An equipment supplier sells load-carrying drones to inspection and delivery contractors, who hang their own thermal cameras, sensors or supply canisters under them. The contractors work where no vehicle can follow. They need a battery-powered multirotor drone that carries a heavy load to the spot, drops canisters one at a time, and goes home in a small trailer. One person must pack it and change its batteries in the field without tools.

They already own chargers and battery packs, and the aircraft must use these: 51.8 V, 30 Ah, 10 kg, 160 x 220 x 135 mm each. Their landing pads suit 2,300 mm between opposite rotor axes. The canisters are 210 mm in diameter and ride three abreast. If one motor stops under full load, the aircraft must still come down under control.

| Target or limit | Value |
|---|---|
| Payload | 40 kg |
| Full thrust over take-off weight, 40 kg aboard | at least 1.5 |
| Hover with 30 kg | 30 min, at a mean 12 kW |
| Mass with packs, no payload | 70 kg |
| Opposite rotor axes | 2,300 mm |
| Packed for transport | within 1.85 x 1.85 m, 1.0 m high |
| Landing under full load | 0.75 m/s sink rate |
| Weather | -10 to +45 °C, light rain |
| Volume | 120 a year |
| Unit cost without packs | €12,000 |
| Tooling in all | €60,000 |

The designer's answer:

**What the load and the half hour ask for**

12 kW for half an hour is 6.0 kWh. A pack holds 51.8 V x 30 Ah = 1.55 kWh, so it takes four: 6.2 kWh and 40 kg. That leaves 30 kg for the rest of the aircraft. My parts add up to about 38 kg, so I size everything for 78 kg empty and 118 kg at take-off, which is 1,158 N.

The load cases are:

- hover with 40 kg: 193 N a rotor
- full thrust for seconds: 330 N a rotor
- a landing at 0.75 m/s
- an arm dropped or shaken while it is locked

**Choices that shape the aircraft**

| Question | Chosen | Alternative, and why it loses |
|---|---|---|
| Rotors | Six, 1,040 mm | Four of about 1,500 mm need less power, but one stopped motor tips the aircraft over. Eight must shrink to 770 mm to pass each other; the smaller disc area costs 17% more power. |
| Packs | Four | Five would hover about 28 min, but bring the empty mass to 88 kg. |
| Arms | Fold down, pivot under the tube | With the pivot on top, thrust would open the joint and the lock would carry 2.2 kN. |
| Deck plates | Aluminium sheet | Carbon plate of the same thickness saves about 1.5 kg but costs more. |
| Canopy | Vacuum-formed ASA | Hand-laid glass needs hours of labour on each piece. |

Neighbouring rotor axes are 1,150 mm apart, so the tips pass with 110 mm between them. If one motor stops, the opposite one is throttled back. The other four can give 4 x 330 = 1,320 N against 1,158 N, enough to descend if heading control is given up.

**Turning a large propeller slowly**

The propeller needs about 0.040 N m for each newton: 7.7 N m in loaded hover at 2,950 rpm and 13.2 N m at full thrust. A 111 x 22 mm outrunner gives 8.5 N m continuously and 15 N m at peak, so it drives the hub directly. A smaller geared motor would add a reducer to wear and to seal on every arm.

At 95 rpm/V the motor makes 0.10 N m/A, so hover takes 77 A of phase current. The driver is rated 150 A continuous and sits under the fins of its own case, in the downwash. Two 6002 bearings carry the shaft, and a circlip under the lower one takes the thrust.

**An arm that thrust locks shut**

The rotor stands 482 mm outside the fold. Full thrust puts 330 N x 0.482 m = 159 N m on the joint. With the pivot 37 mm below the tube's axis, this presses the end faces together.

The lock therefore holds only the arm's weight, about 13 N m at rest. Four disc springs pull a stud with 470 N, 72.5 mm above the pivot: 34 N m, or about 2.6 times the weight. A hard landing or a drop can exceed that and press the springs flat; what stud and pins then bear has to be worked out. An eccentric lever rests 10 degrees past centre under two hooks, and a clip keeps it down.

The arm is a 50 x 46 mm carbon tube. At the mouth of its root socket it bears 330 N x 0.83 m = 274 N m, or 79 MPa. The node's rivet holes govern: 71 MPa there, and three times that or more at their edges, depending on the lay-up, still to be checked against the maker's strength.

**Carrying six arms past the batteries**

Each arm passes through a node in a ring of 30 mm tubes and ends in a socket between two decks. The ring also gives the legs a hold outside the canopy.

At the socket's middle, full thrust makes 285 N m, counting no help from the ring. Over the 62 mm between the decks that is 4.6 kN in each. Six M5 screws at 5 N m clamp with about 30 kN, and at a friction of 0.18 they hold 5.4 kN. Thrust compresses the upper deck, so it is 2.5 mm thick and tied to the lower one by ten posts. Its buckling between posts and windows is still to be calculated. The lower deck is stretched and needs only 1.5 mm: 4.6 kN / (41 x 1.5 mm) = 75 MPa between screw holes, against about 190 MPa at yield.

**Legs and a rack that lets go**

Four bent 30 x 2.5 mm tubes stand on skids 996 mm apart. Cast tees with two slits grip both tubes at once. Each slit ends in a hole, so the closed mouth beyond it takes the bending of the tube in it.

Two lattice plates hang between the legs, each with three arches of 110 mm radius. Two slings hold each canister, and each sling has its own release. The canisters ride about 170 mm above the floor.

**Materials and processes at 120 a year**

| Pieces | Material | Process, and what it asks of the shape |
|---|---|---|
| Arm, ring, skid and rack tubes | Carbon fibre | Bought cut to length, most of them drilled |
| Root sockets, fold halves, motor clamps, controller cases | 6061-T6 | Extruded profile, then milled: one section along the length |
| Upper deck, rack plates, hangers | 6061-T6 | Laser cut, flat |
| Lower deck, trays, brackets, braces | 5052-H32 | Laser cut; all but the lower deck are then bent at 2 mm inside radius, which this soft grade allows |
| Nodes, tees | A356 | Investment cast, seats bored |
| Legs | 6061-T6 tube | Bent in T4, as 15 / 90 = 17% stretch would crack T6, then aged and drilled |
| Motor bases, bell caps | 6061-T6 | Turned, then milled |
| Pins, studs, shafts | Stainless 303 | Turned |
| Canopy tub and lid | ASA | Vacuum formed, with draft |
| Lamp domes | PC | Injection moulded |

Frameless motors, drivers, blades, bearings, hinges, latch, releases and avionics are bought.

**Power and signals through a fold**

Full thrust draws about 120 A an arm, 720 A in all, so each pack gives 180 A through a 200 A anti-spark plug. A board in the belly feeds six 8 mm² pairs, which run inside the arms. They have slack and a braided sleeve at the fold, and a rubber clamp at the root keeps their pull off the board.

**Putting it together, and taking it apart again**

1. Two half rings are bonded with the upper tees already on their tubes, then joined.
2. Sockets are screwed to the lower deck. A jig holds it while the arm tubes are pushed in and bonded.
3. Legs, skids and inner fold halves follow. Each outer arm arrives complete but for its lock lever and propeller and is pinned on.
4. The arms' leads are clamped at their roots before the upper deck closes the frame; then come avionics, packs, belly cover, canopy and rack. Propellers go on last.

In service the lid opens by one latch, the straps have cam buckles, and the packs lift out by their loops. The distribution board comes out downward on its cover.

**Check against the brief**

| Target | Verdict |
|---|---|
| Payload 40 kg | To be tested; the rack and slings need a proof load. A mount for cameras and sensors isn't in the model yet and must be added |
| Thrust ratio 1.5 | To be tested; 6 x 330 / 1,158 = 1.7 by estimate |
| 30 min with 30 kg at 12 kW | Missed: I estimate 14.5 kW, so 6.2 / 14.5 h = 26 min to empty |
| 70 kg with packs | Missed: about 78 kg |
| 2,300 mm between rotor axes | Met: 2 x 1,150 mm |
| Packed size | Met: about 1.65 m across (limit 1.85 m) with arms and blades folded and the levers shut again, 894 mm high (limit 1.0 m) |
| Packing and pack change without tools | Met as to tools: levers, latch, buckles and plugs work by hand. Not shown for one person: without packs it weighs about 38 kg, so a loading aid must be chosen |
| Owners' packs | Met for size and voltage: four, two to a tray; each must carry the plug that fits the aircraft's sockets and a lifting loop, and give 80 A steadily and 180 A for seconds, which the owners must confirm |
| Three 210 mm canisters, dropped singly | Met for fit: arches of 110 mm radius, 215 mm apart, leave 5 mm between canisters; the slings' way through this gap and the drop are to be tested |
| One motor stopped | To be tested; 1,320 N against 1,158 N, and holding height takes 11.6 N m a motor, above the continuous 8.5 N m |
| Landing at 0.75 m/s | To be tested; I estimate 0.9 m/s |
| -10 to +45 °C, light rain | To be tested |
| 120 a year | Not shown; the processes suit 720 nodes and 1,440 fold halves a year, but the shop hours need adding up |
| €12,000 and €60,000 | Not costed; sheet decks, shared extrusions and formed canopy serve them, but both must be priced before release |

The weak spots are mine:

- Carbon decks alone would not close the 8 kg gap, and even at 70 kg hover would take about 13 kW. Neither miss has a cheap cure, so I ask the buyer: may it weigh 78 kg, and hover, until the packs are empty, for 26 min with 30 kg or half an hour with 17 kg (14.5 x (95 / 108)^1.5 = 12 kW)?
- Loaded hover uses 91% of the motor's continuous torque, so a climb with 40 kg runs above it for a time. The windings' heat at +45 °C must be calculated before release.
- With one motor stopped, four must give 11.6 N m. How long they bear it when hot must be measured, and the flight controller must cap the height to suit.
- The deck screws hold by friction with a margin of 1.2. Fitted pins beside them must carry the 4.6 kN; their number has to be worked out for the 1.5 mm deck.
- Nothing holds an unlocked arm up or damps it; it is lowered by hand. Each fold needs a damper that lets the arm sink slowly and doesn't push it out again once folded; its force and room have to be worked out, and six add mass.

The model that follows still lacks the dampers, the pins and the height cap, and I release no aircraft for flight without all three.

design.py (build123d, millimetres) builds the pieces and their assembly, and ends with product, the parts list, where each made piece names the folder of its shop programs. Its other words: bodies: what moves as one, the first standing still; joins: how the copies of a body hold; joints: a tree, each at 0 in the pose drawn; stops: copies that meet at the end of a range; cables: drawn only; order: each copy with the way it comes from, and how far; show: about six seconds of the product at work; bends: pressed aside as the other moves; carries: the load of its use; yearly: how many are made in a year; spec: the ratings, loads, sizes and flows of such a product; drives: what moves each axis; tools: tool points with their payload; balances: it walks, flies, swims or balances. Part 1 of 3:

FILE: design.py
"""Folding six-rotor load carrier: tube ring, six arms with direct drives, battery canopy, skids and drop rack."""
from collections import namedtuple
from functools import cache
from math import atan2, cos, degrees, hypot, pi, radians, sin, sqrt, tan

from build123d import *

# ---- Layout. Heights count from the plane of the arm axes; on an arm, x runs outward.
ARM_Z, ROTOR_R, FOLD_R, NODE_R, ANTENNA_R = 660, 1150, 668, 448, 518
ARM_ANGLES = range(0, 360, 60)
ROTOR_ANGLES, PARKED = (102, 101, 98, 93, 89, 86), 98
BLADE_SWINGS = (-1, 1, 6, -5, -1, 1, 2, -1, 1, 0, -3, 3)
TUBE_D, TUBE_WALL = 50, 2
RING_D, RING_WALL, LEG_WALL = 30, 1.5, 2.5  # ring, legs, cross tubes and skids
BOND, CLAMP_PLAY, SLIT, LEAD_IN = 0.2, 0.1, 1.5, 0.5
PITCH = {3: 0.5, 4: 0.7, 5: 0.8, 6: 1}  # ISO 261 coarse threads
RIVET_HOLE = 4.1
CLINCH_D = 4.2  # hole for M3 self-clinching nuts and standoffs
CLEAR = {3: 3.4, 4: 4.5, 5: 5.5, 6: 6.6}  # ISO 273 clearance holes
X, Y, Z = Vector(1, 0, 0), Vector(0, 1, 0), Vector(0, 0, 1)
SIDES = (1, -1)
QUADRANTS = [(1, -1), (-1, -1), (1, 1), (-1, 1)]
Bore = namedtuple("Bore", "at along d depth kind", defaults=("plain",))  # kind: plain, reamed, tapped, or blind (and tapped)

# ---- Centre frame
SLEEVE_D, SOCKET_D = 55, 35
NODE_IN, NODE_OUT, NODE_BRANCH, NODE_SEAT, NODE_SCREW_X = -58, 26, 78, 40, -43
NODE_HOLES = [Bore((NODE_SCREW_X, 0, SLEEVE_D / 2), -Z, RIVET_HOLE, 5)]
DECK_Z, DECK_T, UPPER_T = 30, 1.5, 2.5  # inner faces of the decks; the upper one is in compression in flight
DECK_TOP, BELLY = DECK_Z + UPPER_T, DECK_Z + DECK_T
SERVICE_R, COVER_R = 88, 104  # the distribution board comes out downward on its cover
ROOT_R, ROOT_L, ROOT_W, ROOT_WEB, ROOT_FLANGE = 250, 70, 52, 33, 6
ROOT_SCREWS = [(x, y) for x in (8, ROOT_L / 2, ROOT_L - 8) for y in (21, -21)]
ROOT_HOLES = [Bore((x, y, s * DECK_Z), -s * Z, 5, ROOT_FLANGE, "tapped") for s in SIDES for x, y in ROOT_SCREWS]
UPPER_FLAT, UPPER_CORNER, LOWER_FLAT, LOWER_CORNER, DECK_BEND_R = 310, 330, 344, 372, 2
TAB_Y, TAB_W, TAB_TOP, TAB_TOE, TAB_FOOT_X, TAB_SCREW_Y, TAB_SCREW_Z = 136, 28, 6, 324, 332, 7, -2  # brackets inside the canopy
BAY_Y, SPACER_AF = 139, 7
DECK_POSTS = [(0, BAY_Y), (135, BAY_Y), (-135, BAY_Y), (120, 44), (-120, 44)]  # under each tray; they tie the pressed deck to the stretched one
WINDOW_X, WINDOW_Y, WINDOW = 65, 45, (100, 60, 12)  # in the trays and the upper deck
GROMMET_D, SIGNAL_X, FEED_XS, WELL_X = 22, 95, (130, 165), 215
UPPER_GROMMETS, LOWER_GROMMETS = [(s * x, 0) for x in (SIGNAL_X, *FEED_XS, WELL_X) for s in SIDES], [(-WELL_X, 60), (-WELL_X, -60)]

# ---- Canopy
SHELL_T, SHELL_FLAT, SHELL_CORNER, SHELL_DRAFT, SHELL_BLEND, SHELL_FOOT = 2.5, 347, 384, 3, 10, -32
ROOF_Z, BROW_Y, BROW_Z, BROW_SLOPE, BROW_R = 234, 283, 195, 50, 80
FLANK_HEIGHTS = (250, 157, 100, 52)
FLANK_ROWS = [(0, (143, 222, 312, 428)), (120, (140, 218, 288, 366)), (215, (123, 203, 254, 300)),
              (295, (91, 169, 216, 256)), (365, (38, 108, 154, 193))]  # y, and the half width at each height
SEAM_Z, SEAM_GAP, SEAL_T = 157, 2, 3
LEDGE_Z, LEDGE_R = SEAM_Z - SEAM_GAP, 4.5
HATCH = [(145, 294, 20), (187, 222, 120), (203, 110, 400)]  # one quarter of the tub's opening
NOTCH_R, SHELL_HOLE_D = 27, 3.8
RECESS_W, RECESS_L, RECESS_Y, RECESS_R, RECESS_DEPTH, RECESS_SLOPE = 30, 66, -4, 8, 2, 30  # the hollow that the latch lies in
LEAF_T, HINGE_X, HINGE_W, HINGE_AXIS, BUFFER_H, LATCH_PIVOT = 1.5, 90, 40, 3.2, 3, (0, -32, 5)
TETHER_EYE = 5
HINGE_RIVETS, LATCH_RIVETS, KEEPER_RIVETS = [(12, 14), (-12, 14)], [(0, -12), (0, -22)], [(4, 11), (-4, 11)]

# ---- Fold joint; x counts from the faces that meet
HALF_L, HALF_SOCKET, HALF_BORE, BORE_BREAK, LAND_Z = 68, 60, 44, 1.5, 28
TOP_RIB, STUD_SLOT, LOW_RIB, FORK_GAP, TONGUE_W = 17, 5, 24, 12, 10
PIVOT_Z, PIN_D, KNUCKLE, HEEL = -37, 8, 7.4, 9
BUSH_D, BUSH_FLANGE_D, BUSH_FLANGE_T = 10, 14, 0.9
EAR_FROM, EAR_TO, EAR_Z, PINCH_Z, PINCH_XS, LOCATE_X = 40, 66, -37.5, -32.5, (46, 60), 46
SAW_D, SAW_Z, SAW_END = 63, -54, 47  # the slit ends in the arc of its saw
STUD_Z, HORN_T, HORN_Z, ANCHOR_X, ANCHOR_R, ANCHOR_FLAT = 35.5, 6, 44, 61, 6.5, 3
HOOK, HOOK_Z, HOOK_ANGLE = 2.6, 40.3, 50  # the horns hook over the shut eccentric, so it can neither climb nor be lifted off
CAM_R, CAM_THROW, CAM_PAST, LEVER_PIN_D = 7, 2.5, 10, 7  # the eccentric rests 10 degrees past centre
LEVER_X, LEVER_OPEN, STUD_LIFT, STUD_OPEN = -HORN_T - CAM_R - CAM_THROW * cos(radians(CAM_PAST)), 140, 22, 30
TIP_X, TIP_W, THROAT_Z, THROAT_R = 91, 9, 9.2, 2.2
LEVER_OUTLINE = [(-4, 2), (2.5, 0), (6.6, 5.1), (0.6, THROAT_Z, THROAT_R), (24, THROAT_Z, 6), (29, CAM_R, 6), (TIP_X, CAM_R, 6), (111, -10.5, 1), (116, -10.5, 1),
                 (116, -8, 1), (TIP_X, 10.5, 10), (3.7, 13, 1)]
# Disc springs, like the bearings' wave washer, are drawn as a plain ring of their fitted height
LOCK_SPRING_D, LOCK_SPRING_BORE, LOCK_SPRING_H = 10, 4.2, 2.7  # four in series, 3.4 high when free, pull the stud with 470 N; the lock nut sets them
STUD_AF, STUD_ENDS, STUD_HEX, STUD_THREAD = 6, (round(LEVER_X - 3, 1), ANCHOR_X + 12), (1.5, 51), 12
CLIP_FROM, CLIP_JAW, CLIP_TO, CLIP_T, CLIP_GAP, CLIP_MOUTH = 38, 48, 60, 1.4, 7.2, 5  # safety clip under the lever
LOCATE_HOLES = [Bore((LOCATE_X, s * SLEEVE_D / 2, 0), -s * Y, RIVET_HOLE, 5) for s in SIDES]

# ---- Drive pod; x counts from the rotor axis
CLAMP_FROM, CLAMP_TO, CLAMP_NECK, CLAMP_RIB, WING_W, WING_T, CLAMP_EAR_Z, CLAMP_FOOT_Z = -42, 38, 30, 18, 78, 4, -39, -49
CLAMP_PINCH_XS, CLAMP_LOCATE_XS, MOTOR_SCREW_XY = (-32, 22), (-6, 12), 33
CLAMP_HOLES = [Bore((x, s * SLEEVE_D / 2, 0), -s * Y, CLEAR[4], 5) for s in SIDES for x in CLAMP_LOCATE_XS]
BASE_Z, BASE_TOP, BASE_R, MOTOR_R = 31, 38, 59, 60
BASE_PILOT_D, BASE_PILOT_H, PHASE_Z, PHASE_YS, PHASE_D = 36, 1.5, 33.5, (-9, 0, 9), 6.3
WING_HOLES = [Bore((a * MOTOR_SCREW_XY, b * MOTOR_SCREW_XY, BASE_Z), -Z, CLEAR[4], WING_T) for a, b in QUADRANTS]
STATOR_D, STATOR_BORE, STATOR_Z, STATOR_H, SLOTS, POLES, AIR_GAP, YOKE_R = 111, 72, 42, 22, 36, 42, 0.5, 58
SHAFT_D, BEARING_D, BEARING_W, RACE_D, BEARING_ZS = 15, 32, 9, 20.4, (34.5, 55)  # seats for bearings 6002
HUB_TOP = BEARING_ZS[1] + BEARING_W
GROOVE_D, GROOVE_W, SHAFT_END, SPIGOT_D, SPIGOT_H = 14.3, 1.1, 31, 20, 3  # groove for circlip DIN 471 15 x 1
VENT_Z, BELL_UNDER, BELL_RIM, BELL_TOP, BELL_BORE, VENTS, VENT_W, VENT_R = 69, 73, 75.5, 80, 14.94, 18, 14, 60.8
BAR_L, BAR_W, BAR_TOP, BLOCK_L, PLATE_W, PLATE_T, BLADE_X = 112, 30, 94, 44, 26, 5, 40
BLADE_ROOT_T, BLADE_ROOT_R, BLADE_BORE, WASHER_T, WASHER_D = 11, 16, 8.1, 1, 26
PLATE_Z = BAR_TOP + BLADE_ROOT_T + 2 * WASHER_T
HUB_SCREWS, HUB_SCREW_Z = [(a * 15, b * 9) for a, b in QUADRANTS], 98
BLOCK_WINDOW, TRIM_R = 18, 21
BLADE_PITCH, BLADE_EDGE = 343, 0.9  # a 41 x 13.5 inch propeller: 195 N at 2,950 rpm in loaded hover, 330 N at 3,800
# radius, leading edge, trailing edge, thickness, share of the full twist and camber
BLADE_ROWS = [(46, 13, -13, 10.6, 0), (64, 16, -21, 10.6, 0.05), (84, 20, -32, 10.5, 0.3), (108, 25, -42, 10, 0.6), (140, 31, -48, 9, 0.87),
              (186, 35, -46, 8, 1), (232, 32, -41, 7, 1), (285, 26, -35, 5.8, 1), (350, 21, -29, 4.6, 1), (420, 18, -23, 3.6, 1),
              (480, 15, -17, 2.8, 1), (520, 11, -12, 2, 1)]
CASE_FROM, CASE_TO, NECK_TO, CASE_W, NECK_W, NECK_TOP = -192, -80, -63, 50, 42, 58
FLOOR_Z, CASE_Z, FIN_Z, CASE_TOP, CASE_TOP_W = 27, 28.5, 50, 62, 34
CUSHION_T, CUSHION_W = 3, 28  # the strap squeezes a third out of the foam between floor and tube
PORT_SEAL_Z, TUNNEL_SEAL_T, SQUEEZE = 19, 6, 0.8  # rubber shuts both ways into the controller
FIN_SLOT, CROSS_SLOTS, LONG_SLOTS, LABEL = 3, [*range(-186, -137, 6), -96, -79], (-12, -6, 0, 6, 12), (-138, -96)
ROOM_FROM, ROOM_TO, ROOM_W, ROOM_TOP, TUNNEL_W, PORT_X, PORT_D = -184, -88, 43, 47.5, 30, -170, 20
SWITCHES, PER_SWITCH, TRANSISTOR_W, TRANSISTOR_PITCH = 6, 4, 8, 9  # the speed controller's 150 A bridge
SPREADER_FROM, SPREADER_L, SPREADER_W = ROOM_FROM + 4, 53, 35  # bonded under the case's fins with heat-conducting glue
CASE_HOLES = [Bore((x, s * 18, FIN_Z), -Z, CLEAR[3], FIN_Z - CASE_Z) for x in (ROOM_FROM - 3, ROOM_TO + 3) for s in SIDES]
FLOOR_HOLES, CASE_NOOK = [Bore((*b.at[:2], 0), Z, CLINCH_D, CASE_Z - FLOOR_Z) for b in CASE_HOLES], 8
STRAP_XS, STRAP_SCREW_Z, STRAP_T, STRAP_BAND, STRAP_WINDOW = (-162, -108), 34, 1.5, 13, 55
STRAP_HOLES = [Bore((x, s * CASE_W / 2, STRAP_SCREW_Z), -s * Y, 3, (CASE_W - ROOM_W) / 2, "tapped") for s in SIDES for x in STRAP_XS]
TUBE_END, LAMP_SOCKET, LAMP_L, LAMP_RECESS_D, LAMP_BOARD_D, LAMP_BOARD_T, LAMP_SCREW_X = 53, 14, 20, 48, 42.6, 1.6, 11
LAMP_SIDE_Z, LAMP_FLOOR = 8, LAMP_L - LAMP_BOARD_T
LAMP_SIDE_HOLES = [Bore((s * SLEEVE_D / 2, 0, LAMP_SIDE_Z), -s * X, CLEAR[3], 5) for s in SIDES]
LAMP_SIDE_X, STRIP_FROM, STRIP_W, STRIP_T, STRIP_R = TUBE_END - LAMP_SOCKET + LAMP_SIDE_Z, -12, 10, 6, TUBE_D / 2 - TUBE_WALL - 0.05  # nut strips
LAMP_FACE_HOLES = [Bore((s * LAMP_SCREW_X, 0, LAMP_FLOOR), -Z, 3, LAMP_FLOOR - LAMP_SOCKET, "tapped") for s in SIDES]
SEALING_T = 0.5  # nylon washers shut the two screw holes inside the O-ring
DOME_R, DOME_H, DOME_T, DOME_DRAFT, CHIN_W, CHIN_L, CHIN_H = 24.6, 14, 2.4, 8, 24, 42, 9
LENS_R, LENS_Z = 20.5, 10

# ---- Landing gear and rack
LEG_X, LEG_Y = NODE_R * 0.75, NODE_R * sqrt(3) / 4
SKID_X, FOOT_Y, SKID_L, FOOT_D, FOOT_L = 498, 340, 1124, 40, 194
SKID_Z, KNEE_ZS, KNEE_R, CROSS_Z = FOOT_D / 2 - ARM_Z, (-168, -522), 90, -112
TEE_RUN, TEE_BRANCH, TEE_SEAT, TEE_BOSS, TEE_BOSS_D, TEE_FACE = 56, 56, 18, 21, 11, 18
RUN_BORE, BRANCH_BORE, TEE_SLIT, TEE_RIVET_Z = RING_D + CLAMP_PLAY / 2, RING_D + CLAMP_PLAY, 2, 44  # the branch is slit twice, so both bores grip at once
TEE_SAW_X, TEE_STOP_D, TEE_STOP_Z = 40, 4, 38.5  # each slit ends in a hole, and the closed mouth beyond it takes the tube's bending
LEG_REACH = hypot(SKID_X - LEG_X, FOOT_Y - LEG_Y)
LEG_PATH = [(0, -TEE_SEAT), (0, KNEE_ZS[0]), (LEG_REACH, KNEE_ZS[1]), (LEG_REACH, SKID_Z + TEE_SEAT)]
RAIL_X, RAIL_Z, RAIL_D, RAIL_WALL, RACK_Y, RACK_T, PLUG_FLANGE, PLUG_L = 360, -190, 25, 1.5, 112, 3, 2, 16
HANGER_Y = LEG_Y - TEE_FACE - RACK_T
ARCH_XS, ARCH_Z, ARCH_R, CUSP_Z, RACK_BAR, RACK_TOP, RACK_MID = (-215, 0, 215), -388, 110, -330, 9, -160, -228
RELEASES, RELEASE_SCREW_X = [(-345, -255), (14, -242), (345, -255)], 18
SPACER_D, SPACER_L = 10, 2 * RACK_Y - RACK_T
BRACE_ENDS, BRACE_T, BRACE_BAR, BRACE_TAB, BRACE_EYE = [(108, -300), (328, -167)], 2, 8, 14, 12  # a cross between the plates on each side
COLLAR_T, COLLAR_D, COLLAR_SCREW_X, RING_SLIT, RING_EAR = 10, 42, 16.8, 4, 16
SLING_X, SLING_Z, SLING_L = 108, -321, 336  # the slings hang flat and clear of the floor
SLINGS = [(-1, -1, -1, 7), (-1, -1, 1, 4), (1, -1, -1, -1), (-1, 1, -1, 10), (-1, 1, 1, -7), (1, 1, -1, 10)]  # side, plate, face, lean
MAST_D, MAST_FOOT, MAST_TOP, BOSS_Z, BAND_W, PUCK_D = 8, 28, 104, 42, 12, 66

# ---- Supply and avionics
PACK_W, PACK_L, PACK_H, PACK_X, TRAY_T, TRAY_LIP, PAD_T = 160, 220, 135, 82, 1, 20, 6
PACK_Z, TRAY_W, LINER_T = DECK_TOP + TRAY_T + PAD_T, 2 * PACK_X + PACK_W, 3
BELT_YS, BELT_W, BELT_T = [s * BAY_Y + d for s in (-1, 1) for d in (-44, 44)], 25, 1.5
# the sockets stand on a bridge between the packs, so that a hand grips the plugs above the packs' tops
INLET_XS, INLET_L, INLET_W, INLET_SCREW_X, POLE_X, POLE_D, SHROUD_H, INLET_UNDER, PLUG_LEAD_Z = (58, 130), 40, 20, 25, 10, 10, 22, 16, 36
BRIDGE_L, BRIDGE_W, BRIDGE_T, BRIDGE_H, BRIDGE_POSTS = 324, 52, 3, 120, [(a * 94, b * 20.5) for a, b in QUADRANTS]
BOARD_R, BOARD_T, POST_H, OUTLET_R, OUTLET_Y, BUS_Y, BUS_XS, AUX_Y = 78, 3.2, 6, 62, 9, 16, (8, 23), 64
BOARD_Z, BUS_HOLE, OUTLET_HOLE, TERMINAL_H = POST_H - BELLY - DECK_T, 6.2, 5, 9
TERMINAL_Z = BOARD_Z + BOARD_T + TERMINAL_H
POSTS = [(a * 60, b * 35) for a, b in QUADRANTS]
GRIP_T, ARM_LEADS = 8, [(4.5, -8, 6.3), (-4.5, -8, 6.3), (0, 1, 3), (13, 0, 2.5)]  # plus, minus, signal, antenna: y, z, diameter
# centre x, y; length, width, height
MODULES = {"Flight controller": (0, 0, 72, 46, 16), "Radio unit": (295, 0, 58, 70, 26), "Receiver": (272, 72, 40, 28, 12),
           "Converter": (272, -76, 44, 54, 16), "Bus hub": (-295, 0, 58, 70, 16), "Power module": (-272, -76, 44, 54, 14)}
PADDED, MODULE_PAD_T = ("Radio unit", "Bus hub"), 4  # these two lie over the heads of root screws


# ---- Features that several pieces use
def outline(points):
    """A face from corners (u, v) or (u, v, radius)."""
    spots, runs = [Vector(p[0], p[1]) for p in points], []
    for k, (corner, here) in enumerate(zip(points, spots)):
        back, on = (spots[k - 1] - here).normalized(), (spots[(k + 1) % len(spots)] - here).normalized()
        half, r = radians(back.get_angle(on)) / 2, corner[2] if len(corner) > 2 else 0
        runs.append([here + back * (r / tan(half)), here + (back + on).normalized() * (r / sin(half) - r), here + on * (r / tan(half))] if r else [here])
    edges = [Edge.make_three_point_arc(*run) for run in runs if len(run) == 3]
    edges += [Edge.make_line(runs[k - 1][-1], run[0]) for k, run in enumerate(runs) if (runs[k - 1][-1] - run[0]).length > 1e-6]
    face = Face(Wire(edges))
    return face if face.normal_at().Z > 0 else -face


def turned(profile, mode=Mode.ADD):
    revolve(Plane.XZ * outline(profile), Axis.Z, mode=mode)


def block(x0, x1, y0, y1, z0, z1, r=0, mode=Mode.ADD):
    extrude(Plane.XY.offset(z0) * outline([(x0, y0, r), (x1, y0, r), (x1, y1, r), (x0, y1, r)]), z1 - z0, dir=Z, mode=mode)


def rod(at, along, d, length, mode=Mode.ADD):
    with Locations(Plane(at, z_dir=along)):
        Cylinder(d / 2, length, align=(Align.CENTER, Align.CENTER, Align.MIN), mode=mode)


def holes(bores):
    for b in bores:
        rod(b.at, b.along, b.d, b.depth, Mode.SUBTRACT)
        if b.kind == "blind":
            rod(b.at, b.along, b.d - PITCH[b.d], b.depth + 2 * PITCH[b.d], Mode.SUBTRACT)


def lead_in(at, along, d, size=LEAD_IN):
    """Chamfers the mouth of a bore."""
    with Locations(Plane(at, z_dir=along)):
        Cone(d / 2 + size, d / 2 - size, 2 * size, align=(Align.CENTER, Align.CENTER, Align.MIN), mode=Mode.SUBTRACT)


def pinch_holes(spots, width, d=4):
    """Screw holes across a slit in the plane y = 0: clear on one side, tapped on the other."""
    return [b for x, z in spots for b in (Bore((x, width / 2, z), -Y, CLEAR[d], width / 2), Bore((x, 0, z), -Y, d, width / 2, "tapped"))]


def tube(d, wall, length):
    with BuildPart() as part:
        with BuildSketch():
            Circle(d / 2)
            Circle(d / 2 - wall, mode=Mode.SUBTRACT)
        extrude(amount=length)
    return part.part


def seat(at, up):
    return Location(Plane(at, z_dir=up))


def heads(bores, over=0):
    """Where the screw heads sit on these holes, above something that thick."""
    return [seat(Vector(b.at) - b.along * over, -b.along) for b in bores]


def point(place, *at):
    return (place * Pos(*at)).position


def way(place, along):
    return point(place, *along) - place.position


# ---- Centre frame
BRANCHES = [Vector(cos(radians(120)), s * sin(radians(120))) for s in SIDES]


def node_body():
    with BuildPart() as part:
        rod((NODE_IN, 0, 0), X, SLEEVE_D, NODE_OUT - NODE_IN)
        for along in BRANCHES:
            rod((0, 0, 0), along, SOCKET_D, NODE_BRANCH)
    return part.part


NODE_CORES = [[Bore((NODE_IN, 0, 0), X, TUBE_D + BOND, NODE_OUT - NODE_IN)]] + [
    [Bore((0, 0, 0), a, RING_D - 3, NODE_BRANCH), Bore(a * NODE_SEAT, a, RING_D + BOND, NODE_BRANCH - NODE_SEAT)] for a in BRANCHES]


def make_corner_node():
    with BuildPart() as part:
        add(node_body())
        holes(sum(NODE_CORES, NODE_HOLES))
        for *_, b in NODE_CORES:
            lead_in(Vector(b.at) + b.along * b.depth, -b.along, b.d)
    return part.part


def riveted_tube(length, heights):
    with BuildPart() as part:
        add(tube(RING_D, RING_WALL, length))
        holes([Bore((0, 0, z), X, RIVET_HOLE, RING_D) for z in heights])
    return part.part


RING_L = NODE_R - 2 * (NODE_SEAT + LEAD_IN)


def make_ring_tube():
    return riveted_tube(RING_L, [RING_L / 2])


def make_plain_ring_tube():
    return tube(RING_D, RING_WALL, RING_L)


def make_inner_arm_tube():
    length = FOLD_R - HALF_L + HALF_SOCKET - ROOT_R
    with BuildPart() as part:
        add(Plane.YZ * tube(TUBE_D, TUBE_WALL, length))
        holes([Bore((NODE_R + NODE_SCREW_X - ROOT_R, 0, TUBE_D / 2), -Z, RIVET_HOLE, TUBE_D),
               Bore((FOLD_R - LOCATE_X - ROOT_R, TUBE_D / 2, 0), -Y, RIVET_HOLE, TUBE_D),
               Bore((ANTENNA_R - ROOT_R, 0, 0), -Z, MAST_D, TUBE_D / 2)])  # antenna lead or drain
    return part.part


def make_outer_arm_tube():
    start = FOLD_R + HALF_L - HALF_SOCKET - ROTOR_R
    with BuildPart() as part:
        add(Plane.YZ.offset(start) * tube(TUBE_D, TUBE_WALL, TUBE_END - start))
        across = [(FOLD_R + LOCATE_X - ROTOR_R, RIVET_HOLE), *[(x, CLEAR[4]) for x in CLAMP_LOCATE_XS], (LAMP_SIDE_X, CLEAR[3])]
        holes([Bore((x, TUBE_D / 2, 0), -Y, d, TUBE_D) for x, d in across] + [Bore((PORT_X, 0, 0), Z, PORT_D, TUBE_D / 2)])
    return part.part


STRIP_HOLES = [Bore((x, STRIP_R, 0), -Y, d, STRIP_T, "tapped") for x, d in zip((*CLAMP_LOCATE_XS, LAMP_SIDE_X), (4, 4, 3))]


def strip_section():
    with BuildSketch() as section:
        Circle(STRIP_R)
        with Locations((STRIP_R, 0)):
            Rectangle(2 * STRIP_T, STRIP_W, mode=Mode.INTERSECT)
    return section.face()


def make_nut_strip():
    """Bonded inside the tube's end; the screws of motor clamp and lamp draw the tube's wall against it."""
    with BuildPart() as part:
        extrude(Plane.YZ.offset(STRIP_FROM) * strip_section(), TUBE_END - STRIP_FROM)
        holes(STRIP_HOLES)
    return part.part


def root_section(bore=TUBE_D + BOND):
    with BuildSketch() as section:
        Circle(SLEEVE_D / 2)
        Rectangle(ROOT_WEB, 2 * DECK_Z)
        with GridLocations(0, 2 * DECK_Z - ROOT_FLANGE, 1, 2):
            RectangleRounded(ROOT_W, ROOT_FLANGE, 1)
        Circle(bore / 2, mode=Mode.SUBTRACT)
    return section.face()


def make_root_socket():
    with BuildPart() as part:
        extrude(Plane.YZ * root_section(), ROOT_L)
        holes(ROOT_HOLES)
        lead_in((ROOT_L, 0, 0), -X, TUBE_D + BOND)
    return part.part


def post_holes(length):
    return [Bore((0, 0, z), s * Z, 4, 10, "blind") for s, z in zip(SIDES, (0, length))]


def post(length):
    with BuildPart() as part:
        with BuildSketch():
            RegularPolygon(SPACER_AF / 2, 6, major_radius=False)
        extrude(amount=length)
        holes(post_holes(length))
    return part.part


TURNS = [Rot(0, 0, a) for a in ARM_ANGLES]
BAYS = [Rot(0, 0, a + 30) for a in ARM_ANGLES]
DECK_SCREWS = [tuple(point(t, ROOT_R + x, y, 0))[:2] for t in TURNS for x, y in ROOT_SCREWS]
POST_SCREWS = [(s * x, s * y) for s in (-1, 1) for x, y in DECK_POSTS]
WALL_OUT = Vector(cos(radians(SHELL_DRAFT)), 0, sin(radians(SHELL_DRAFT)))
TAB_BEND = 90 + SHELL_DRAFT
TAB_HEEL = SHELL_FLAT - SHELL_T + DECK_Z * tan(radians(SHELL_DRAFT))
TABS = [bay * Pos(0, s * TAB_Y) for bay in BAYS for s in SIDES]
WALL_HOLES = [Bore(Vector(SHELL_FLAT - TAB_SCREW_Z * tan(radians(SHELL_DRAFT)), s * TAB_SCREW_Y, TAB_SCREW_Z), -WALL_OUT, SHELL_HOLE_D, SHELL_T) for s in SIDES]
SHELL_HOLES = [b._replace(at=point(tab, *b.at), along=way(tab, b.along)) for tab in TABS for b in WALL_HOLES]
TAB_FOOT_HOLE = Bore(Vector(TAB_FOOT_X, 0, -DECK_Z), Z, CLINCH_D, DECK_T)
TAB_HOLES = [Bore(b.at + b.along * SHELL_T, b.along, CLINCH_D, DECK_T) for b in WALL_HOLES] + [TAB_FOOT_HOLE]
POST_HOLES = [Bore((x, y, DECK_T), -Z, CLINCH_D, DECK_T) for x, y in POSTS]
COVER_HOLES = [Bore(point(bay, (SERVICE_R + COVER_R) / 2, 0, -BELLY), Z, CLINCH_D, DECK_T) for bay in BAYS]


def deck_face(flat, corner, grommets):
    with BuildSketch() as plan:
        RegularPolygon(flat, 6, major_radius=False)
        RegularPolygon(corner, 6, major_radius=False, rotation=30, mode=Mode.INTERSECT)
        with Locations(*DECK_SCREWS):
            Circle(CLEAR[5] / 2, mode=Mode.SUBTRACT)
        with Locations(*POST_SCREWS):
            Circle(CLEAR[4] / 2, mode=Mode.SUBTRACT)
        with Locations(*grommets):
            Circle(GROMMET_D / 2, mode=Mode.SUBTRACT)
    return plan.face()


def lower_deck_face():
    with BuildSketch() as plan:
        add(deck_face(LOWER_FLAT, LOWER_CORNER, LOWER_GROMMETS))
        Circle(SERVICE_R, mode=Mode.SUBTRACT)
        with Locations(*[point(tab, TAB_FOOT_X, 0, 0) for tab in TABS]):
            Circle(CLEAR[3] / 2, mode=Mode.SUBTRACT)
    return plan.face()


def cover_face():
    with BuildSketch() as plan:
        Circle(COVER_R)
        with Locations(*[tuple(b.at)[:2] for b in COVER_HOLES]):
            Circle(CLEAR[3] / 2, mode=Mode.SUBTRACT)
    return plan.face()


def make_board_cover():
    with BuildPart() as part:
        extrude(cover_face(), DECK_T)
        holes(POST_HOLES)
    return part.part


def make_lower_deck():
    with BuildPart() as part:
        extrude(Plane.XY.offset(-BELLY) * lower_deck_face(), DECK_T)
        holes(COVER_HOLES)
    return part.part


def make_canopy_bracket():
    """Screwed to the tub on the bench, and to the lower deck from below, where the ring is not in a driver's way."""
    top_x = TAB_HEEL - (TAB_TOP + DECK_Z) * tan(radians(SHELL_DRAFT))
    angle = outline([(TAB_TOE, -DECK_Z), (TAB_HEEL, -DECK_Z, DECK_BEND_R + DECK_T), (top_x, TAB_TOP), (top_x - DECK_T * WALL_OUT.X, TAB_TOP - DECK_T * WALL_OUT.Z),
                     (TAB_HEEL - DECK_T * tan(radians(TAB_BEND / 2)), DECK_T - DECK_Z, DECK_BEND_R), (TAB_TOE, DECK_T - DECK_Z)])
    with BuildPart() as part:
        extrude(Plane.XZ * angle, TAB_W / 2, both=True)
        for b in TAB_HOLES:
            rod(b.at - b.along, b.along, b.d, b.depth + 2, Mode.SUBTRACT)
    return part.part


def upper_deck_face():
    with BuildSketch() as plan:
        add(deck_face(UPPER_FLAT, UPPER_CORNER, UPPER_GROMMETS))
        with Locations(*[(s * (TRAY_W + BELT_T) / 2, y) for s in SIDES for y in BELT_YS]):
            SlotOverall(BELT_W + 6, 4, rotation=90, mode=Mode.SUBTRACT)
        with Locations(*BRIDGE_POSTS):
            Circle(CLEAR[4] / 2, mode=Mode.SUBTRACT)
        with GridLocations(2 * WINDOW_X, 2 * (BAY_Y - WINDOW_Y), 2, 2):
            RectangleRounded(*WINDOW, mode=Mode.SUBTRACT)
    return plan.face()


def make_upper_deck():
    with BuildPart() as part:
        extrude(upper_deck_face(), UPPER_T)
    return part.part


# ---- Canopy
SEAM_Y = BROW_Y + (BROW_Z - SEAM_Z) / tan(radians(BROW_SLOPE))
BROW = Pos(0, -SEAM_Y, SEAM_Z) * Rot(BROW_SLOPE, 0, 0)
LATCH = BROW * Pos(0, 0, -RECESS_DEPTH)
HINGES = [Pos(s * HINGE_X, 0, 0) * Rot(0, 0, 180) * BROW for s in SIDES]
TUB_RIVETS = [h * Pos(x, -y) for h in HINGES for x, y in HINGE_RIVETS] + [LATCH * Pos(*p) for p in LATCH_RIVETS]
LID_RIVETS = [h * Pos(x, y) for h in HINGES for x, y in HINGE_RIVETS] + [LATCH * Pos(*p) for p in KEEPER_RIVETS]
TUB_HOLES, LID_HOLES = ([Bore(r.position, way(r, -Z), 3.1, SHELL_T + 0.5) for r in rivets] for rivets in (TUB_RIVETS, LID_RIVETS))


def flank_points(rows, k, inset):
    """The right flank at row k, moved square to itself by inset."""
    (y0, before), (_, widths), (y1, after) = rows[max(k - 1, 0)], rows[k], rows[min(k + 1, len(rows) - 1)]
    points = []
    for i, (x, z) in enumerate(zip(widths, FLANK_HEIGHTS)):
        a, b = max(i - 1, 0), min(i + 1, len(widths) - 1)
        points.append((x - inset * hypot(1, (after[i] - before[i]) / (y1 - y0), (widths[b] - widths[a]) / (FLANK_HEIGHTS[b] - FLANK_HEIGHTS[a])), z))
    return points


@cache
def canopy_body(inset=0):
    """The canopy's skin as one solid: a drafted wall with cut corners, an arched roof and two lofted flanks."""
    low, far = SHELL_FOOT - 28, 400
    flare = -low * tan(radians(SHELL_DRAFT)) - inset
    eave = BROW_Z - (far - BROW_Y) * tan(radians(BROW_SLOPE))
    rows = [(-y, widths) for y, widths in FLANK_ROWS[:0:-1]] + FLANK_ROWS
    with BuildPart() as part:
        with BuildSketch(Plane.XY.offset(low)):
            RegularPolygon(SHELL_FLAT + flare, 6, major_radius=False)
            RegularPolygon(SHELL_CORNER + flare, 6, major_radius=False, rotation=30, mode=Mode.INTERSECT)
        extrude(amount=ROOF_Z - low + 20, taper=SHELL_DRAFT)
        with BuildSketch(Plane.YZ) as roof:
            with BuildLine():
                Polyline((-BROW_Y, BROW_Z), (-far, eave), (-far, 2 * low), (far, 2 * low), (far, eave), (BROW_Y, BROW_Z))
                ThreePointArc((BROW_Y, BROW_Z), (0, ROOF_Z), (-BROW_Y, BROW_Z))
            make_face()
            fillet(roof.vertices().group_by(Axis.Y)[-1], BROW_R)
            if inset:
                offset(amount=-inset)
        extrude(amount=far, both=True, mode=Mode.INTERSECT)
        for k, (y, _) in enumerate(rows):
            right = flank_points(rows, k, inset)
            left = [(-x, z) for x, z in right[::-1]]
            with BuildSketch(Plane.XZ.offset(-y)):
                with BuildLine():
                    Spline(*right)
                    Polyline(right[-1], (right[-1][0], 2 * low), (left[0][0], 2 * low), left[0])
                    Spline(*left)
                    Line(left[-1], right[0])
                make_face()
        loft(mode=Mode.INTERSECT)
        fillet(part.edges().filter_by(lambda e: e.center().Z > low + 1), SHELL_BLEND - inset)
    return part.part


def hatch_face():
    right = HATCH + [(x, -y, r) for x, y, r in HATCH[::-1]]
    return outline(right + [(-x, -y, r) for x, y, r in right])


def canopy_slice(inset, z0, z1):
    with BuildPart() as part:
        add(canopy_body(inset), clean=False)
        extrude(Plane.XY.offset(z0) * Face.make_rect(2 * NODE_R, 2 * NODE_R), z1 - z0, clean=False, mode=Mode.INTERSECT)
    return part.part


def latch_recess(inset):
    grow = inset * tan(radians(RECESS_SLOPE / 2))
    with BuildPart() as part:
        for rise in (0, 3 * RECESS_DEPTH):
            flare = grow + rise / tan(radians(RECESS_SLOPE))
            with BuildSketch(Plane(LATCH * Pos(0, RECESS_Y, rise - inset))):
                RectangleRounded(RECESS_W + 2 * flare, RECESS_L + 2 * flare, RECESS_R + flare)
        loft(ruled=True)
    return part.part


def tub_form(inset, z0):
    with BuildPart() as part:
        add(canopy_slice(inset, z0, LEDGE_Z - inset), clean=False)
        fillet(part.faces().sort_by(Axis.Z)[-1].edges(), LEDGE_R - inset)
        add(latch_recess(inset), clean=False, mode=Mode.SUBTRACT)
    return part.part


def lid_form(inset, z0, z1):
    with BuildPart() as part:
        add(canopy_slice(inset, z0, z1), clean=False)
        add(latch_recess(inset), clean=False, mode=Mode.SUBTRACT)
    return part.part


def make_canopy_tub():
    notch = outline([(-NOTCH_R, 2 * SHELL_FOOT), (NOTCH_R, 2 * SHELL_FOOT), (NOTCH_R, NOTCH_R, NOTCH_R), (-NOTCH_R, NOTCH_R, NOTCH_R)])
    with BuildPart() as openings:
        extrude(Plane.XY.offset(LEDGE_Z) * hatch_face(), 2 * SHELL_T, both=True)
        extrude([t * (Plane.YZ.offset(SHELL_CORNER) * notch) for t in TURNS], 10, both=True)
        for b in SHELL_HOLES + TUB_HOLES:
            rod(b.at - b.along, b.along, b.d, b.depth + 2)
    with BuildPart() as part:
        add(tub_form(0, SHELL_FOOT), clean=False)
        add(tub_form(SHELL_T, SHELL_FOOT - 1), clean=False, mode=Mode.SUBTRACT)
        add(openings.part, clean=False, mode=Mode.SUBTRACT)
    return part.part


def make_canopy_lid():
    with BuildPart() as openings:
        for b in LID_HOLES:
            rod(b.at - b.along, b.along, b.d, b.depth + 2)
    with BuildPart() as part:
        add(lid_form(0, SEAM_Z, ROOF_Z + 1), clean=False)
        add(lid_form(SHELL_T, SEAM_Z - 1, ROOF_Z), clean=False, mode=Mode.SUBTRACT)
        add(openings.part, clean=False, mode=Mode.SUBTRACT)
    return part.part


def make_lid_seal():
    with BuildPart() as part:
        ledge = lid_form(SHELL_T, SHELL_FOOT, LEDGE_Z - 1).faces().sort_by(Axis.Z)[-1]
        extrude(Pos(0, 0, 1 - LEDGE_Z) * ledge, SEAL_T, dir=Z)
        extrude(hatch_face(), SEAL_T, mode=Mode.SUBTRACT)
    return part.part


def leaf(x, y0, y1, rivets):
    block(-x, x, y0, y1, 0, LEAF_T, 1)
    holes([Bore((*p, 0), Z, 3.1, LEAF_T) for p in rivets])


def make_tub_hinge_leaf():
    with BuildPart() as part:
        leaf(HINGE_W / 2, -22, -7, [(x, -y) for x, y in HINGE_RIVETS])
        for x in (-HINGE_W / 2, HINGE_W / 4):
            rod((x, 0, HINGE_AXIS), X, 6, HINGE_W / 4)
            block(x, x + HINGE_W / 4, -9, -1.5, 0.6, HINGE_AXIS)
        rod((-HINGE_W / 2, 0, HINGE_AXIS), X, 3, HINGE_W)
    return part.part


def make_lid_hinge_leaf():
    half, stop = HINGE_W / 4 - 0.15, LEAF_T + BUFFER_H - HINGE_AXIS
    with BuildPart() as part:
        leaf(HINGE_W / 2, 3.2, 22, HINGE_RIVETS)
        rod((-half, 0, HINGE_AXIS), X, 6, 2 * half)
        block(-half, half, 1.5, 5, 0, HINGE_AXIS)
        block(-6, 6, stop, stop + 3, HINGE_AXIS, HINGE_AXIS + 15)
        holes([Bore((-half, 0, HINGE_AXIS), X, 3.1, 2 * half)])
    return part.part


def make_latch_base():
    _, y, z = LATCH_PIVOT
    with BuildPart() as part:
        leaf(7, -35, -7, LATCH_RIVETS)
        block(-7, 7, y - 2.5, y + 2.5, 0, z)
        rod((-7, y, z), X, 5, 14)
        rod((-9, y, z), X, 3, 18)
    return part.part


def make_latch_lever():
    """Lever and sprung bail as one"""
    _, y, z = LATCH_PIVOT
    with BuildPart() as part:
        block(-8.7, 8.7, y, 2, z - 3.5, z + 4)
        rod((-8.7, y, z), X, 7, 17.4)
        block(-7.2, 7.2, y - 4, 3, 0, z + 2.8, mode=Mode.SUBTRACT)
        with BuildSketch(Plane.XY.offset(z - 1.2)):
            with Locations((0, 10)):
                RectangleRounded(22, 28, 4)
                RectangleRounded(17, 23, 1.5, mode=Mode.SUBTRACT)
        extrude(amount=2.4)
        holes([Bore((-9, y, z), X, 3.1, 18)])
    return part.part


def make_latch_keeper():
    with BuildPart() as part:
        leaf(10, 5, 26, KEEPER_RIVETS)
        extrude(Plane.YZ * outline([(16, 0), (21.5, 0), (21.5, 4.4), (20, 9), (16, 9)]), 6, both=True)
    return part.part


def make_tether_anchor():
    with BuildPart() as part:
        block(-12, 12, -12, 12, 0, 2, 3)
        block(-2, 2, -5, 5, 2, TETHER_EYE + 4)
        holes([Bore((-2, 0, TETHER_EYE), X, 3.5, 4)])
    return part.part


# ---- Fold joint
def fold_section():
    with BuildSketch() as section:
        Circle(SLEEVE_D / 2)
        Rectangle(TOP_RIB, HORN_Z + LEAD_IN, align=(Align.CENTER, Align.MIN))
        Rectangle(LOW_RIB, HEEL - PIVOT_Z + LEAD_IN, align=(Align.CENTER, Align.MAX))
        with Locations((0, LAND_Z)):
            Rectangle(STUD_SLOT, LAND_Z, align=(Align.CENTER, Align.MIN), mode=Mode.SUBTRACT)
        Circle(HALF_BORE / 2, mode=Mode.SUBTRACT)
    return section.face()


def fold_pinch(side):
    return pinch_holes([(side * x, PINCH_Z) for x in PINCH_XS], LOW_RIB)


def fold_locate(side):
    return [b._replace(at=(side * LOCATE_X, *b.at[1:])) for b in LOCATE_HOLES]


def fold_half(side, lug):
    """A slit sleeve that reaches toward side, with its knuckle and pinch ears below and the lug on top."""
    top, low = PIVOT_Z + KNUCKLE, PIVOT_Z - HEEL
    view = [(0, top), (-KNUCKLE, top, 4), (-KNUCKLE, low, KNUCKLE), (13, low, 2), (24, -LAND_Z, 4.5), (EAR_FROM - 1, -LAND_Z, 4.5),
            (EAR_FROM, EAR_Z, 3), (EAR_TO, EAR_Z, 3), (HALF_L, -LAND_Z), *lug]
    with BuildPart() as part:
        extrude(Plane.YZ * fold_section(), HALF_L, both=True)
        extrude(Plane.XZ * outline([(side * p[0], *p[1:]) for p in view]), SLEEVE_D, both=True, mode=Mode.INTERSECT)
        r = (TUBE_D + CLAMP_PLAY) / 2
        socket = [(HALF_L - HALF_SOCKET, 0), (HALF_L - HALF_SOCKET, r), (HALF_L - LEAD_IN, r), (HALF_L, r + LEAD_IN), (HALF_L, 0)]
        revolve(outline([(side * x, y) for x, y in socket]), Axis.X, mode=Mode.SUBTRACT)
        with BuildSketch(Plane.XZ):
            with Locations((side * (SAW_END + HALF_L / 2), SAW_Z)):
                SlotCenterToCenter(HALF_L, SAW_D)
        extrude(amount=SLIT / 2, both=True, mode=Mode.SUBTRACT)
        holes(fold_pinch(side) + fold_locate(side))
        lead_in((0, 0, 0), side * X, HALF_BORE, BORE_BREAK)
    return part.part


FORK_HOLES = [Bore((0, LOW_RIB / 2, PIVOT_Z), -Y, PIN_D, LOW_RIB, "reamed")]
TONGUE_HOLES = [FORK_HOLES[0]._replace(d=BUSH_D), Bore((ANCHOR_X, TOP_RIB / 2, STUD_Z), -Y, PIN_D, TOP_RIB, "reamed")]
CHEEK_X, FORK_RELIEF, SPRING_ROOM, CORNER_R = 30, 4.2, LOCK_SPRING_D + 0.6, 2.1


def make_inner_fold_half():
    horn = [(HORN_T, LAND_Z, 4.5), (HORN_T, HOOK_Z, CAM_R), (HORN_T + HOOK, HOOK_Z + HOOK / tan(radians(HOOK_ANGLE))), (HORN_T + HOOK, HORN_Z, 0.5), (0, HORN_Z, 2)]
    with BuildPart() as part:
        add(fold_half(-1, [(HALF_L, LAND_Z), *horn]))
        with BuildSketch(Plane.XY.offset(-LAND_Z)):  # the fork's floor stops the folded arm over the tongue's whole width
            with Locations((FORK_RELIEF / 2 - HEEL, 0)):
                SlotCenterToCenter(TONGUE_W, FORK_RELIEF, rotation=90)
                Rectangle(2 * HEEL, FORK_GAP, align=(Align.MIN, Align.CENTER))
        extrude(amount=-LAND_Z, mode=Mode.SUBTRACT)
        holes(FORK_HOLES)
    return part.part


def make_outer_fold_half():
    lug = [(HALF_L, STUD_Z + ANCHOR_R, ANCHOR_R), (2 * ANCHOR_X - HALF_L, STUD_Z + ANCHOR_R, ANCHOR_R), (2 * ANCHOR_X - HALF_L, LAND_Z, 4.5), (0, LAND_Z)]
    with BuildPart() as part:
        add(fold_half(1, lug))
        for s in SIDES:
            block(-HEEL, CHEEK_X, s * TONGUE_W / 2, s * LOW_RIB, 2 * PIVOT_Z, -LAND_Z, mode=Mode.SUBTRACT)
        with BuildSketch(Plane.YZ.offset(ANCHOR_X)):
            with Locations((0, LAND_Z)):
                RectangleRounded(SPRING_ROOM, LAND_Z, CORNER_R, align=(Align.CENTER, Align.MIN))
        extrude(amount=HALF_L - ANCHOR_X, mode=Mode.SUBTRACT)
        holes(TONGUE_HOLES)
    return part.part


LEVER_HOLES = [Bore((0, TOP_RIB / 2, 0), -Y, LEVER_PIN_D, TOP_RIB, "reamed")]
CLIP_HOLES = [Bore(((CLIP_FROM + CLIP_JAW) / 2, 0, CAM_R), Z, 3, 5, "tapped")]


def make_lever_clip():
    """Two jaws that snap round the stud as the lever shuts."""
    inner, outer, under = CLIP_GAP / 2, CLIP_GAP / 2 + CLIP_T, CAM_R - CLIP_T
    jaw = [(outer, under), (outer, -5.5), (inner + 0.3, -5.5), (CLIP_MOUTH / 2, -2.6), (inner, -1.2), (inner, under)]
    with BuildPart() as part:
        block(CLIP_FROM, CLIP_TO, -outer, outer, under, CAM_R)
        for s in SIDES:
            extrude(Plane.YZ.offset(CLIP_JAW) * outline([(s * y, z) for y, z in jaw]), CLIP_TO - CLIP_JAW)
        holes([Bore(b.at, -Z, CLEAR[3], CLIP_T) for b in CLIP_HOLES])
    return part.part


def make_lock_lever():
    with BuildPart() as part:
        with BuildSketch(Plane.XZ):
            add(outline(LEVER_OUTLINE))
            with PolarLocations(CAM_THROW, 1, -CAM_PAST):
                Circle(CAM_R)
        extrude(amount=TOP_RIB / 2, both=True)
        block(-12, 12, -STUD_SLOT / 2, STUD_SLOT / 2, -12, CAM_R, mode=Mode.SUBTRACT)
        for s in SIDES:
            block(TIP_X, 2 * TIP_X, s * TIP_W / 2, s * TOP_RIB, -20, 20, mode=Mode.SUBTRACT)
        holes(LEVER_HOLES + CLIP_HOLES)
    return part.part

def pin_profile(r, z0, z1):
    return [(0, z0), (r - LEAD_IN, z0), (r, z0 + LEAD_IN), (r, z1 - LEAD_IN), (r - LEAD_IN, z1), (0, z1)]


PIN_R, LEVER_PIN_R = (PIN_D - 0.05) / 2, (LEVER_PIN_D - 0.05) / 2
ANCHOR_PROFILE, LEVER_PIN_PROFILE = (pin_profile(r, -TOP_RIB / 2, TOP_RIB / 2) for r in (PIN_R, LEVER_PIN_R))
ANCHOR_HOLES, LEVER_PIN_HOLES = [Bore((ANCHOR_FLAT, 0, 0), -X, 4.1, ANCHOR_FLAT + PIN_R)], [Bore((LEVER_PIN_R, 0, 0), -X, 4, 2 * LEVER_PIN_R, "tapped")]
PIVOT_L = LOW_RIB + 0.3
PIVOT_PROFILE = [(0, -2), (5, -2), (5.5, -1.5), (5.5, 0), (PIN_R, 0), *pin_profile(PIN_R, 0, PIVOT_L)[3:]]
PIVOT_HOLES = [Bore((0, 0, PIVOT_L), -Z, 5, 11.5, "blind")]
BUSH_L, BUSH_R = 4.8, BUSH_D / 2 + 0.02
BUSH_PROFILE = [(PIN_D / 2, -BUSH_FLANGE_T), (BUSH_FLANGE_D / 2, -BUSH_FLANGE_T), (BUSH_FLANGE_D / 2, 0), (BUSH_R, 0),
                (BUSH_R, BUSH_L - 0.3), (BUSH_R - 0.3, BUSH_L), (PIN_D / 2, BUSH_L)]


def revolved(profile, bores=()):
    with BuildPart() as part:
        turned(profile)
        holes(bores)
    return part.part


def make_lever_pin():
    return revolved(LEVER_PIN_PROFILE, LEVER_PIN_HOLES)


def make_anchor_pin():
    """The stud slides through it, and the disc springs bear on its flat."""
    with BuildPart() as part:
        turned(ANCHOR_PROFILE)
        block(ANCHOR_FLAT, PIN_D, -PIN_D, PIN_D, -SPRING_ROOM / 2, SPRING_ROOM / 2, mode=Mode.SUBTRACT)
        holes(ANCHOR_HOLES)
    return part.part


def make_pivot_pin():
    return revolved(PIVOT_PROFILE, PIVOT_HOLES)


def make_pivot_bush():
    return revolved(BUSH_PROFILE)


def make_lock_stud():
    with BuildPart() as part:
        turned(pin_profile(2, *STUD_ENDS))
        with BuildSketch(Plane.XY.offset(STUD_HEX[0])):
            RegularPolygon(STUD_AF / 2, 6, major_radius=False)
        extrude(amount=STUD_HEX[1] - STUD_HEX[0])
    return part.part


# ---- Drive pod
CLAMP_PINCH = pinch_holes([(x, PINCH_Z) for x in CLAMP_PINCH_XS], CLAMP_RIB)
CLAMP_SEAT = Bore((0, 0, BASE_Z), -Z, BASE_PILOT_D, BASE_PILOT_H + 0.2)


def clamp_section(bore=TUBE_D + CLAMP_PLAY):
    with BuildSketch() as section:
        Circle(SLEEVE_D / 2)
        Rectangle(CLAMP_NECK, BASE_Z, align=(Align.CENTER, Align.MIN))
        Rectangle(CLAMP_RIB, -CLAMP_FOOT_Z, align=(Align.CENTER, Align.MAX))
        with Locations((0, BASE_Z - WING_T / 2)):
            RectangleRounded(WING_W, WING_T, 1)
        Circle(bore / 2, mode=Mode.SUBTRACT)
    return section.face()


def make_motor_clamp():
    step = outline([(CLAMP_FROM - 1, CLAMP_EAR_Z), (-26, CLAMP_EAR_Z, 5.5), (-26, CLAMP_FOOT_Z - 1), (CLAMP_FROM - 1, CLAMP_FOOT_Z - 1)])
    with BuildPart() as part:
        extrude(Plane.YZ.offset(CLAMP_FROM) * clamp_section(), CLAMP_TO - CLAMP_FROM)
        extrude(Plane.XZ * step, CLAMP_RIB, both=True, mode=Mode.SUBTRACT)
        block(CLAMP_FROM, CLAMP_TO, -SLIT / 2, SLIT / 2, CLAMP_FOOT_Z, 0, mode=Mode.SUBTRACT)
        holes([*CLAMP_PINCH, *CLAMP_HOLES, *WING_HOLES, CLAMP_SEAT])
    return part.part


# The outer rings are pressed (M6) and the shaft slides in the inner ones (g5), so the wave washer sets the preload
SEAT_R, RACE_R, JOURNAL_R = STATOR_BORE / 2 - 0.03, (BEARING_D - 0.01) / 2, (SHAFT_D - 0.01) / 2
BASE_FOOT, BASE_PILOT_R = BASE_Z - BASE_PILOT_H, BASE_PILOT_D / 2 - 0.04
BASE_LOWER = [(BASE_PILOT_R - 0.3, BASE_FOOT), (BASE_PILOT_R, BASE_FOOT + 0.3), (BASE_PILOT_R, BASE_Z), (BASE_R - 7, BASE_Z), (BASE_R, BASE_Z + 4)]
BASE_UPPER = [(BASE_R, BASE_TOP), (SEAT_R + 3, BASE_TOP), (SEAT_R + 3, STATOR_Z), (SEAT_R, STATOR_Z), (SEAT_R, HUB_TOP - LEAD_IN), (SEAT_R - LEAD_IN, HUB_TOP)]
TOP_SEAT = [(RACE_R + LEAD_IN, HUB_TOP), (RACE_R, HUB_TOP - LEAD_IN), (RACE_R, BEARING_ZS[1]), (RACE_R - 2, BEARING_ZS[1])]
LOW_SEAT = [(RACE_R - 2, BEARING_ZS[0] + BEARING_W), (RACE_R, BEARING_ZS[0] + BEARING_W), (RACE_R, BASE_FOOT + LEAD_IN), (RACE_R + LEAD_IN, BASE_FOOT)]
BASE_HOLES = [Bore((a * MOTOR_SCREW_XY, b * MOTOR_SCREW_XY, BASE_Z), Z, 4, BASE_TOP - BASE_Z, "tapped") for a, b in QUADRANTS]
AIR_HOLES = [Bore(point(Rot(0, 0, a), 26, 0, BASE_Z), Z, 15, HUB_TOP - BASE_Z) for a in range(0, 360, 45)]


def make_motor_base():
    with BuildPart() as part:
        turned(BASE_LOWER + BASE_UPPER + TOP_SEAT + LOW_SEAT)
        with BuildSketch(Plane.XY.offset(BASE_Z)) as windows:  # cooling air and phase leads
            Circle(BASE_R - 5)
            Circle(STATOR_BORE / 2 + 5, mode=Mode.SUBTRACT)
            for angle in (45, -45):
                Rectangle(2 * BASE_R, 12, rotation=angle, mode=Mode.SUBTRACT)
            fillet(windows.vertices(), 4.5)
            with Locations((-BASE_R, 0)):
                Rectangle(20, TUNNEL_W)
        extrude(amount=BASE_TOP - BASE_Z, mode=Mode.SUBTRACT)
        holes(BASE_HOLES + AIR_HOLES)
    return part.part


BELL_FOOT, PILOT_R = HUB_TOP + 0.5, YOKE_R + 0.07 / 2  # the magnet ring is pressed on with retaining compound, and stays tight at -10 C
BELL_UNDERSIDE = [(12, BELL_FOOT), (12, BELL_UNDER), (STATOR_D / 2 + AIR_GAP, BELL_UNDER), (STATOR_D / 2 + AIR_GAP, BELL_FOOT)]
BELL_PILOT = [(PILOT_R - 0.3, BELL_FOOT), (PILOT_R, BELL_FOOT + 0.3), (PILOT_R, VENT_Z, 0.4), (MOTOR_R, VENT_Z)]
BELL_CROWN = [(MOTOR_R, BELL_RIM - 1), (MOTOR_R - 1, BELL_RIM), (24, BELL_TOP)]
BELL_HOLES = [Bore((x, y, BELL_UNDER), Z, 4, BELL_TOP - BELL_UNDER, "tapped") for x, y in HUB_SCREWS]
TRIM_HOLES = [Bore((0, s * TRIM_R, BELL_UNDER), Z, 3, BELL_TOP - BELL_UNDER, "tapped") for s in SIDES]


def make_bell_cap():
    r = BELL_BORE / 2
    with BuildPart() as part:
        turned([(r, BELL_FOOT), *BELL_UNDERSIDE, *BELL_PILOT, *BELL_CROWN, (r + LEAD_IN, BELL_TOP), (r, BELL_TOP - LEAD_IN)])
        with BuildSketch(Plane.XY.offset(VENT_Z)):
            with PolarLocations(VENT_R, VENTS):
                Circle(VENT_W / 2)
        extrude(amount=BELL_UNDER - VENT_Z, mode=Mode.SUBTRACT)
        holes(BELL_HOLES + TRIM_HOLES)
    return part.part


SPIGOT_R = SPIGOT_D / 2 - 0.02
SHAFT_PROFILE = [*pin_profile(JOURNAL_R, SHAFT_END, BELL_TOP)[:3], (JOURNAL_R, BELL_TOP), (SPIGOT_R, BELL_TOP), *pin_profile(SPIGOT_R, BELL_TOP, BELL_TOP + SPIGOT_H)[3:]]


def make_rotor_shaft():
    z = BEARING_ZS[0]
    with BuildPart() as part:
        turned(SHAFT_PROFILE)
        turned([(GROOVE_D / 2, z), (SHAFT_D, z), (SHAFT_D, z - GROOVE_W), (GROOVE_D / 2, z - GROOVE_W)], Mode.SUBTRACT)
    return part.part


def make_stator():
    r, bore = STATOR_D / 2, STATOR_BORE / 2
    with BuildPart() as part:
        with BuildSketch():
            Circle(r)
            Circle(r - 1.5, mode=Mode.SUBTRACT)
            with PolarLocations(r, SLOTS, 180 / SLOTS):
                Rectangle(5, 2, mode=Mode.SUBTRACT)
        extrude(amount=STATOR_H)
        turned([(bore + LEAD_IN, 0), (bore + 6, 0), (bore + 6, STATOR_H), (bore, STATOR_H), (bore, LEAD_IN)])
        with BuildSketch(Plane.XY.offset(-3)):  # a coil on each tooth
            with PolarLocations(r - 7.8, SLOTS):
                Rectangle(13, 6.4)
        extrude(amount=STATOR_H + 6)
    return part.part


def make_magnet_ring():
    with BuildPart() as part:
        turned([(YOKE_R, BASE_TOP + 1), (MOTOR_R, BASE_TOP + 1), (MOTOR_R, VENT_Z), (YOKE_R + 0.4, VENT_Z), (YOKE_R, VENT_Z - 0.4)])
        with BuildSketch(Plane.XY.offset(STATOR_Z)):
            with PolarLocations(STATOR_D / 2 + AIR_GAP, POLES):
                Rectangle(3, 7, align=(Align.MIN, Align.CENTER))
        extrude(amount=STATOR_H)
    return part.part


def make_bearing_outer():
    r = BEARING_D / 2
    return revolved([(RACE_D / 2, 0), (r - 0.3, 0), (r, 0.3), (r, BEARING_W - 0.3), (r - 0.3, BEARING_W), (RACE_D / 2, BEARING_W)])


SHOULDER_L, SHOULDER_THREAD = 25, 11  # ISO 7379 8 x 25, class 12.9; tightened to 4 N m only, as its shoulder seats on aluminium
SPRING_D, SPRING_BORE, SPRING_H = 16, 8.2, 3  # three disc springs DIN 2093 A16 in series, 3.75 high when free, press on the hub plate with 960 N
SHOULDER_Z = PLATE_Z + PLATE_T + SPRING_H - SHOULDER_L
BLOCK_TOP = PLATE_Z - 0.5
BAR_HOLES = [Bore((x, y, HUB_SCREW_Z), -Z, CLEAR[4], HUB_SCREW_Z - BELL_TOP) for x, y in HUB_SCREWS] + [
    Bore((s * BLADE_X, 0, SHOULDER_Z), -Z, 6, SHOULDER_Z - BELL_TOP, "tapped") for s in SIDES]


def make_hub_bar():
    with BuildPart() as part:
        with BuildSketch(Plane.XY.offset(BELL_TOP)):
            SlotOverall(BAR_L, BAR_W)
        extrude(amount=BAR_TOP - BELL_TOP)
        block(-BLOCK_L / 2, BLOCK_L / 2, -BAR_W / 2, BAR_W / 2, BAR_TOP, BLOCK_TOP, 2)
        block(-BLOCK_WINDOW / 2, BLOCK_WINDOW / 2, -BAR_W, BAR_W, HUB_SCREW_Z, BLOCK_TOP, mode=Mode.SUBTRACT)
        holes([Bore((0, 0, BELL_TOP), Z, SPIGOT_D, BLOCK_TOP - BELL_TOP), *BAR_HOLES])
        holes([Bore((x, y, HUB_SCREW_Z), Z, 8, BLOCK_TOP - HUB_SCREW_Z) for x, y in HUB_SCREWS] + [Bore((s * BLADE_X, 0, SHOULDER_Z), Z, PIN_D, 5) for s in SIDES])
    return part.part


PLATE_HOLES = [Bore((s * BLADE_X, 0, PLATE_T), -Z, PIN_D + 0.1, PLATE_T, "reamed") for s in SIDES]


def hub_plate_face():
    with BuildSketch() as plan:
        SlotOverall(BAR_L - 4, PLATE_W)
        SlotOverall(56, 10, mode=Mode.SUBTRACT)
    return plan.face()


def make_hub_plate():
    with BuildPart() as part:
        extrude(hub_plate_face(), PLATE_T)
        holes(PLATE_HOLES)
    return part.part


def make_blade_washer():
    return tube(WASHER_D, (WASHER_D - 8.4) / 2, WASHER_T)
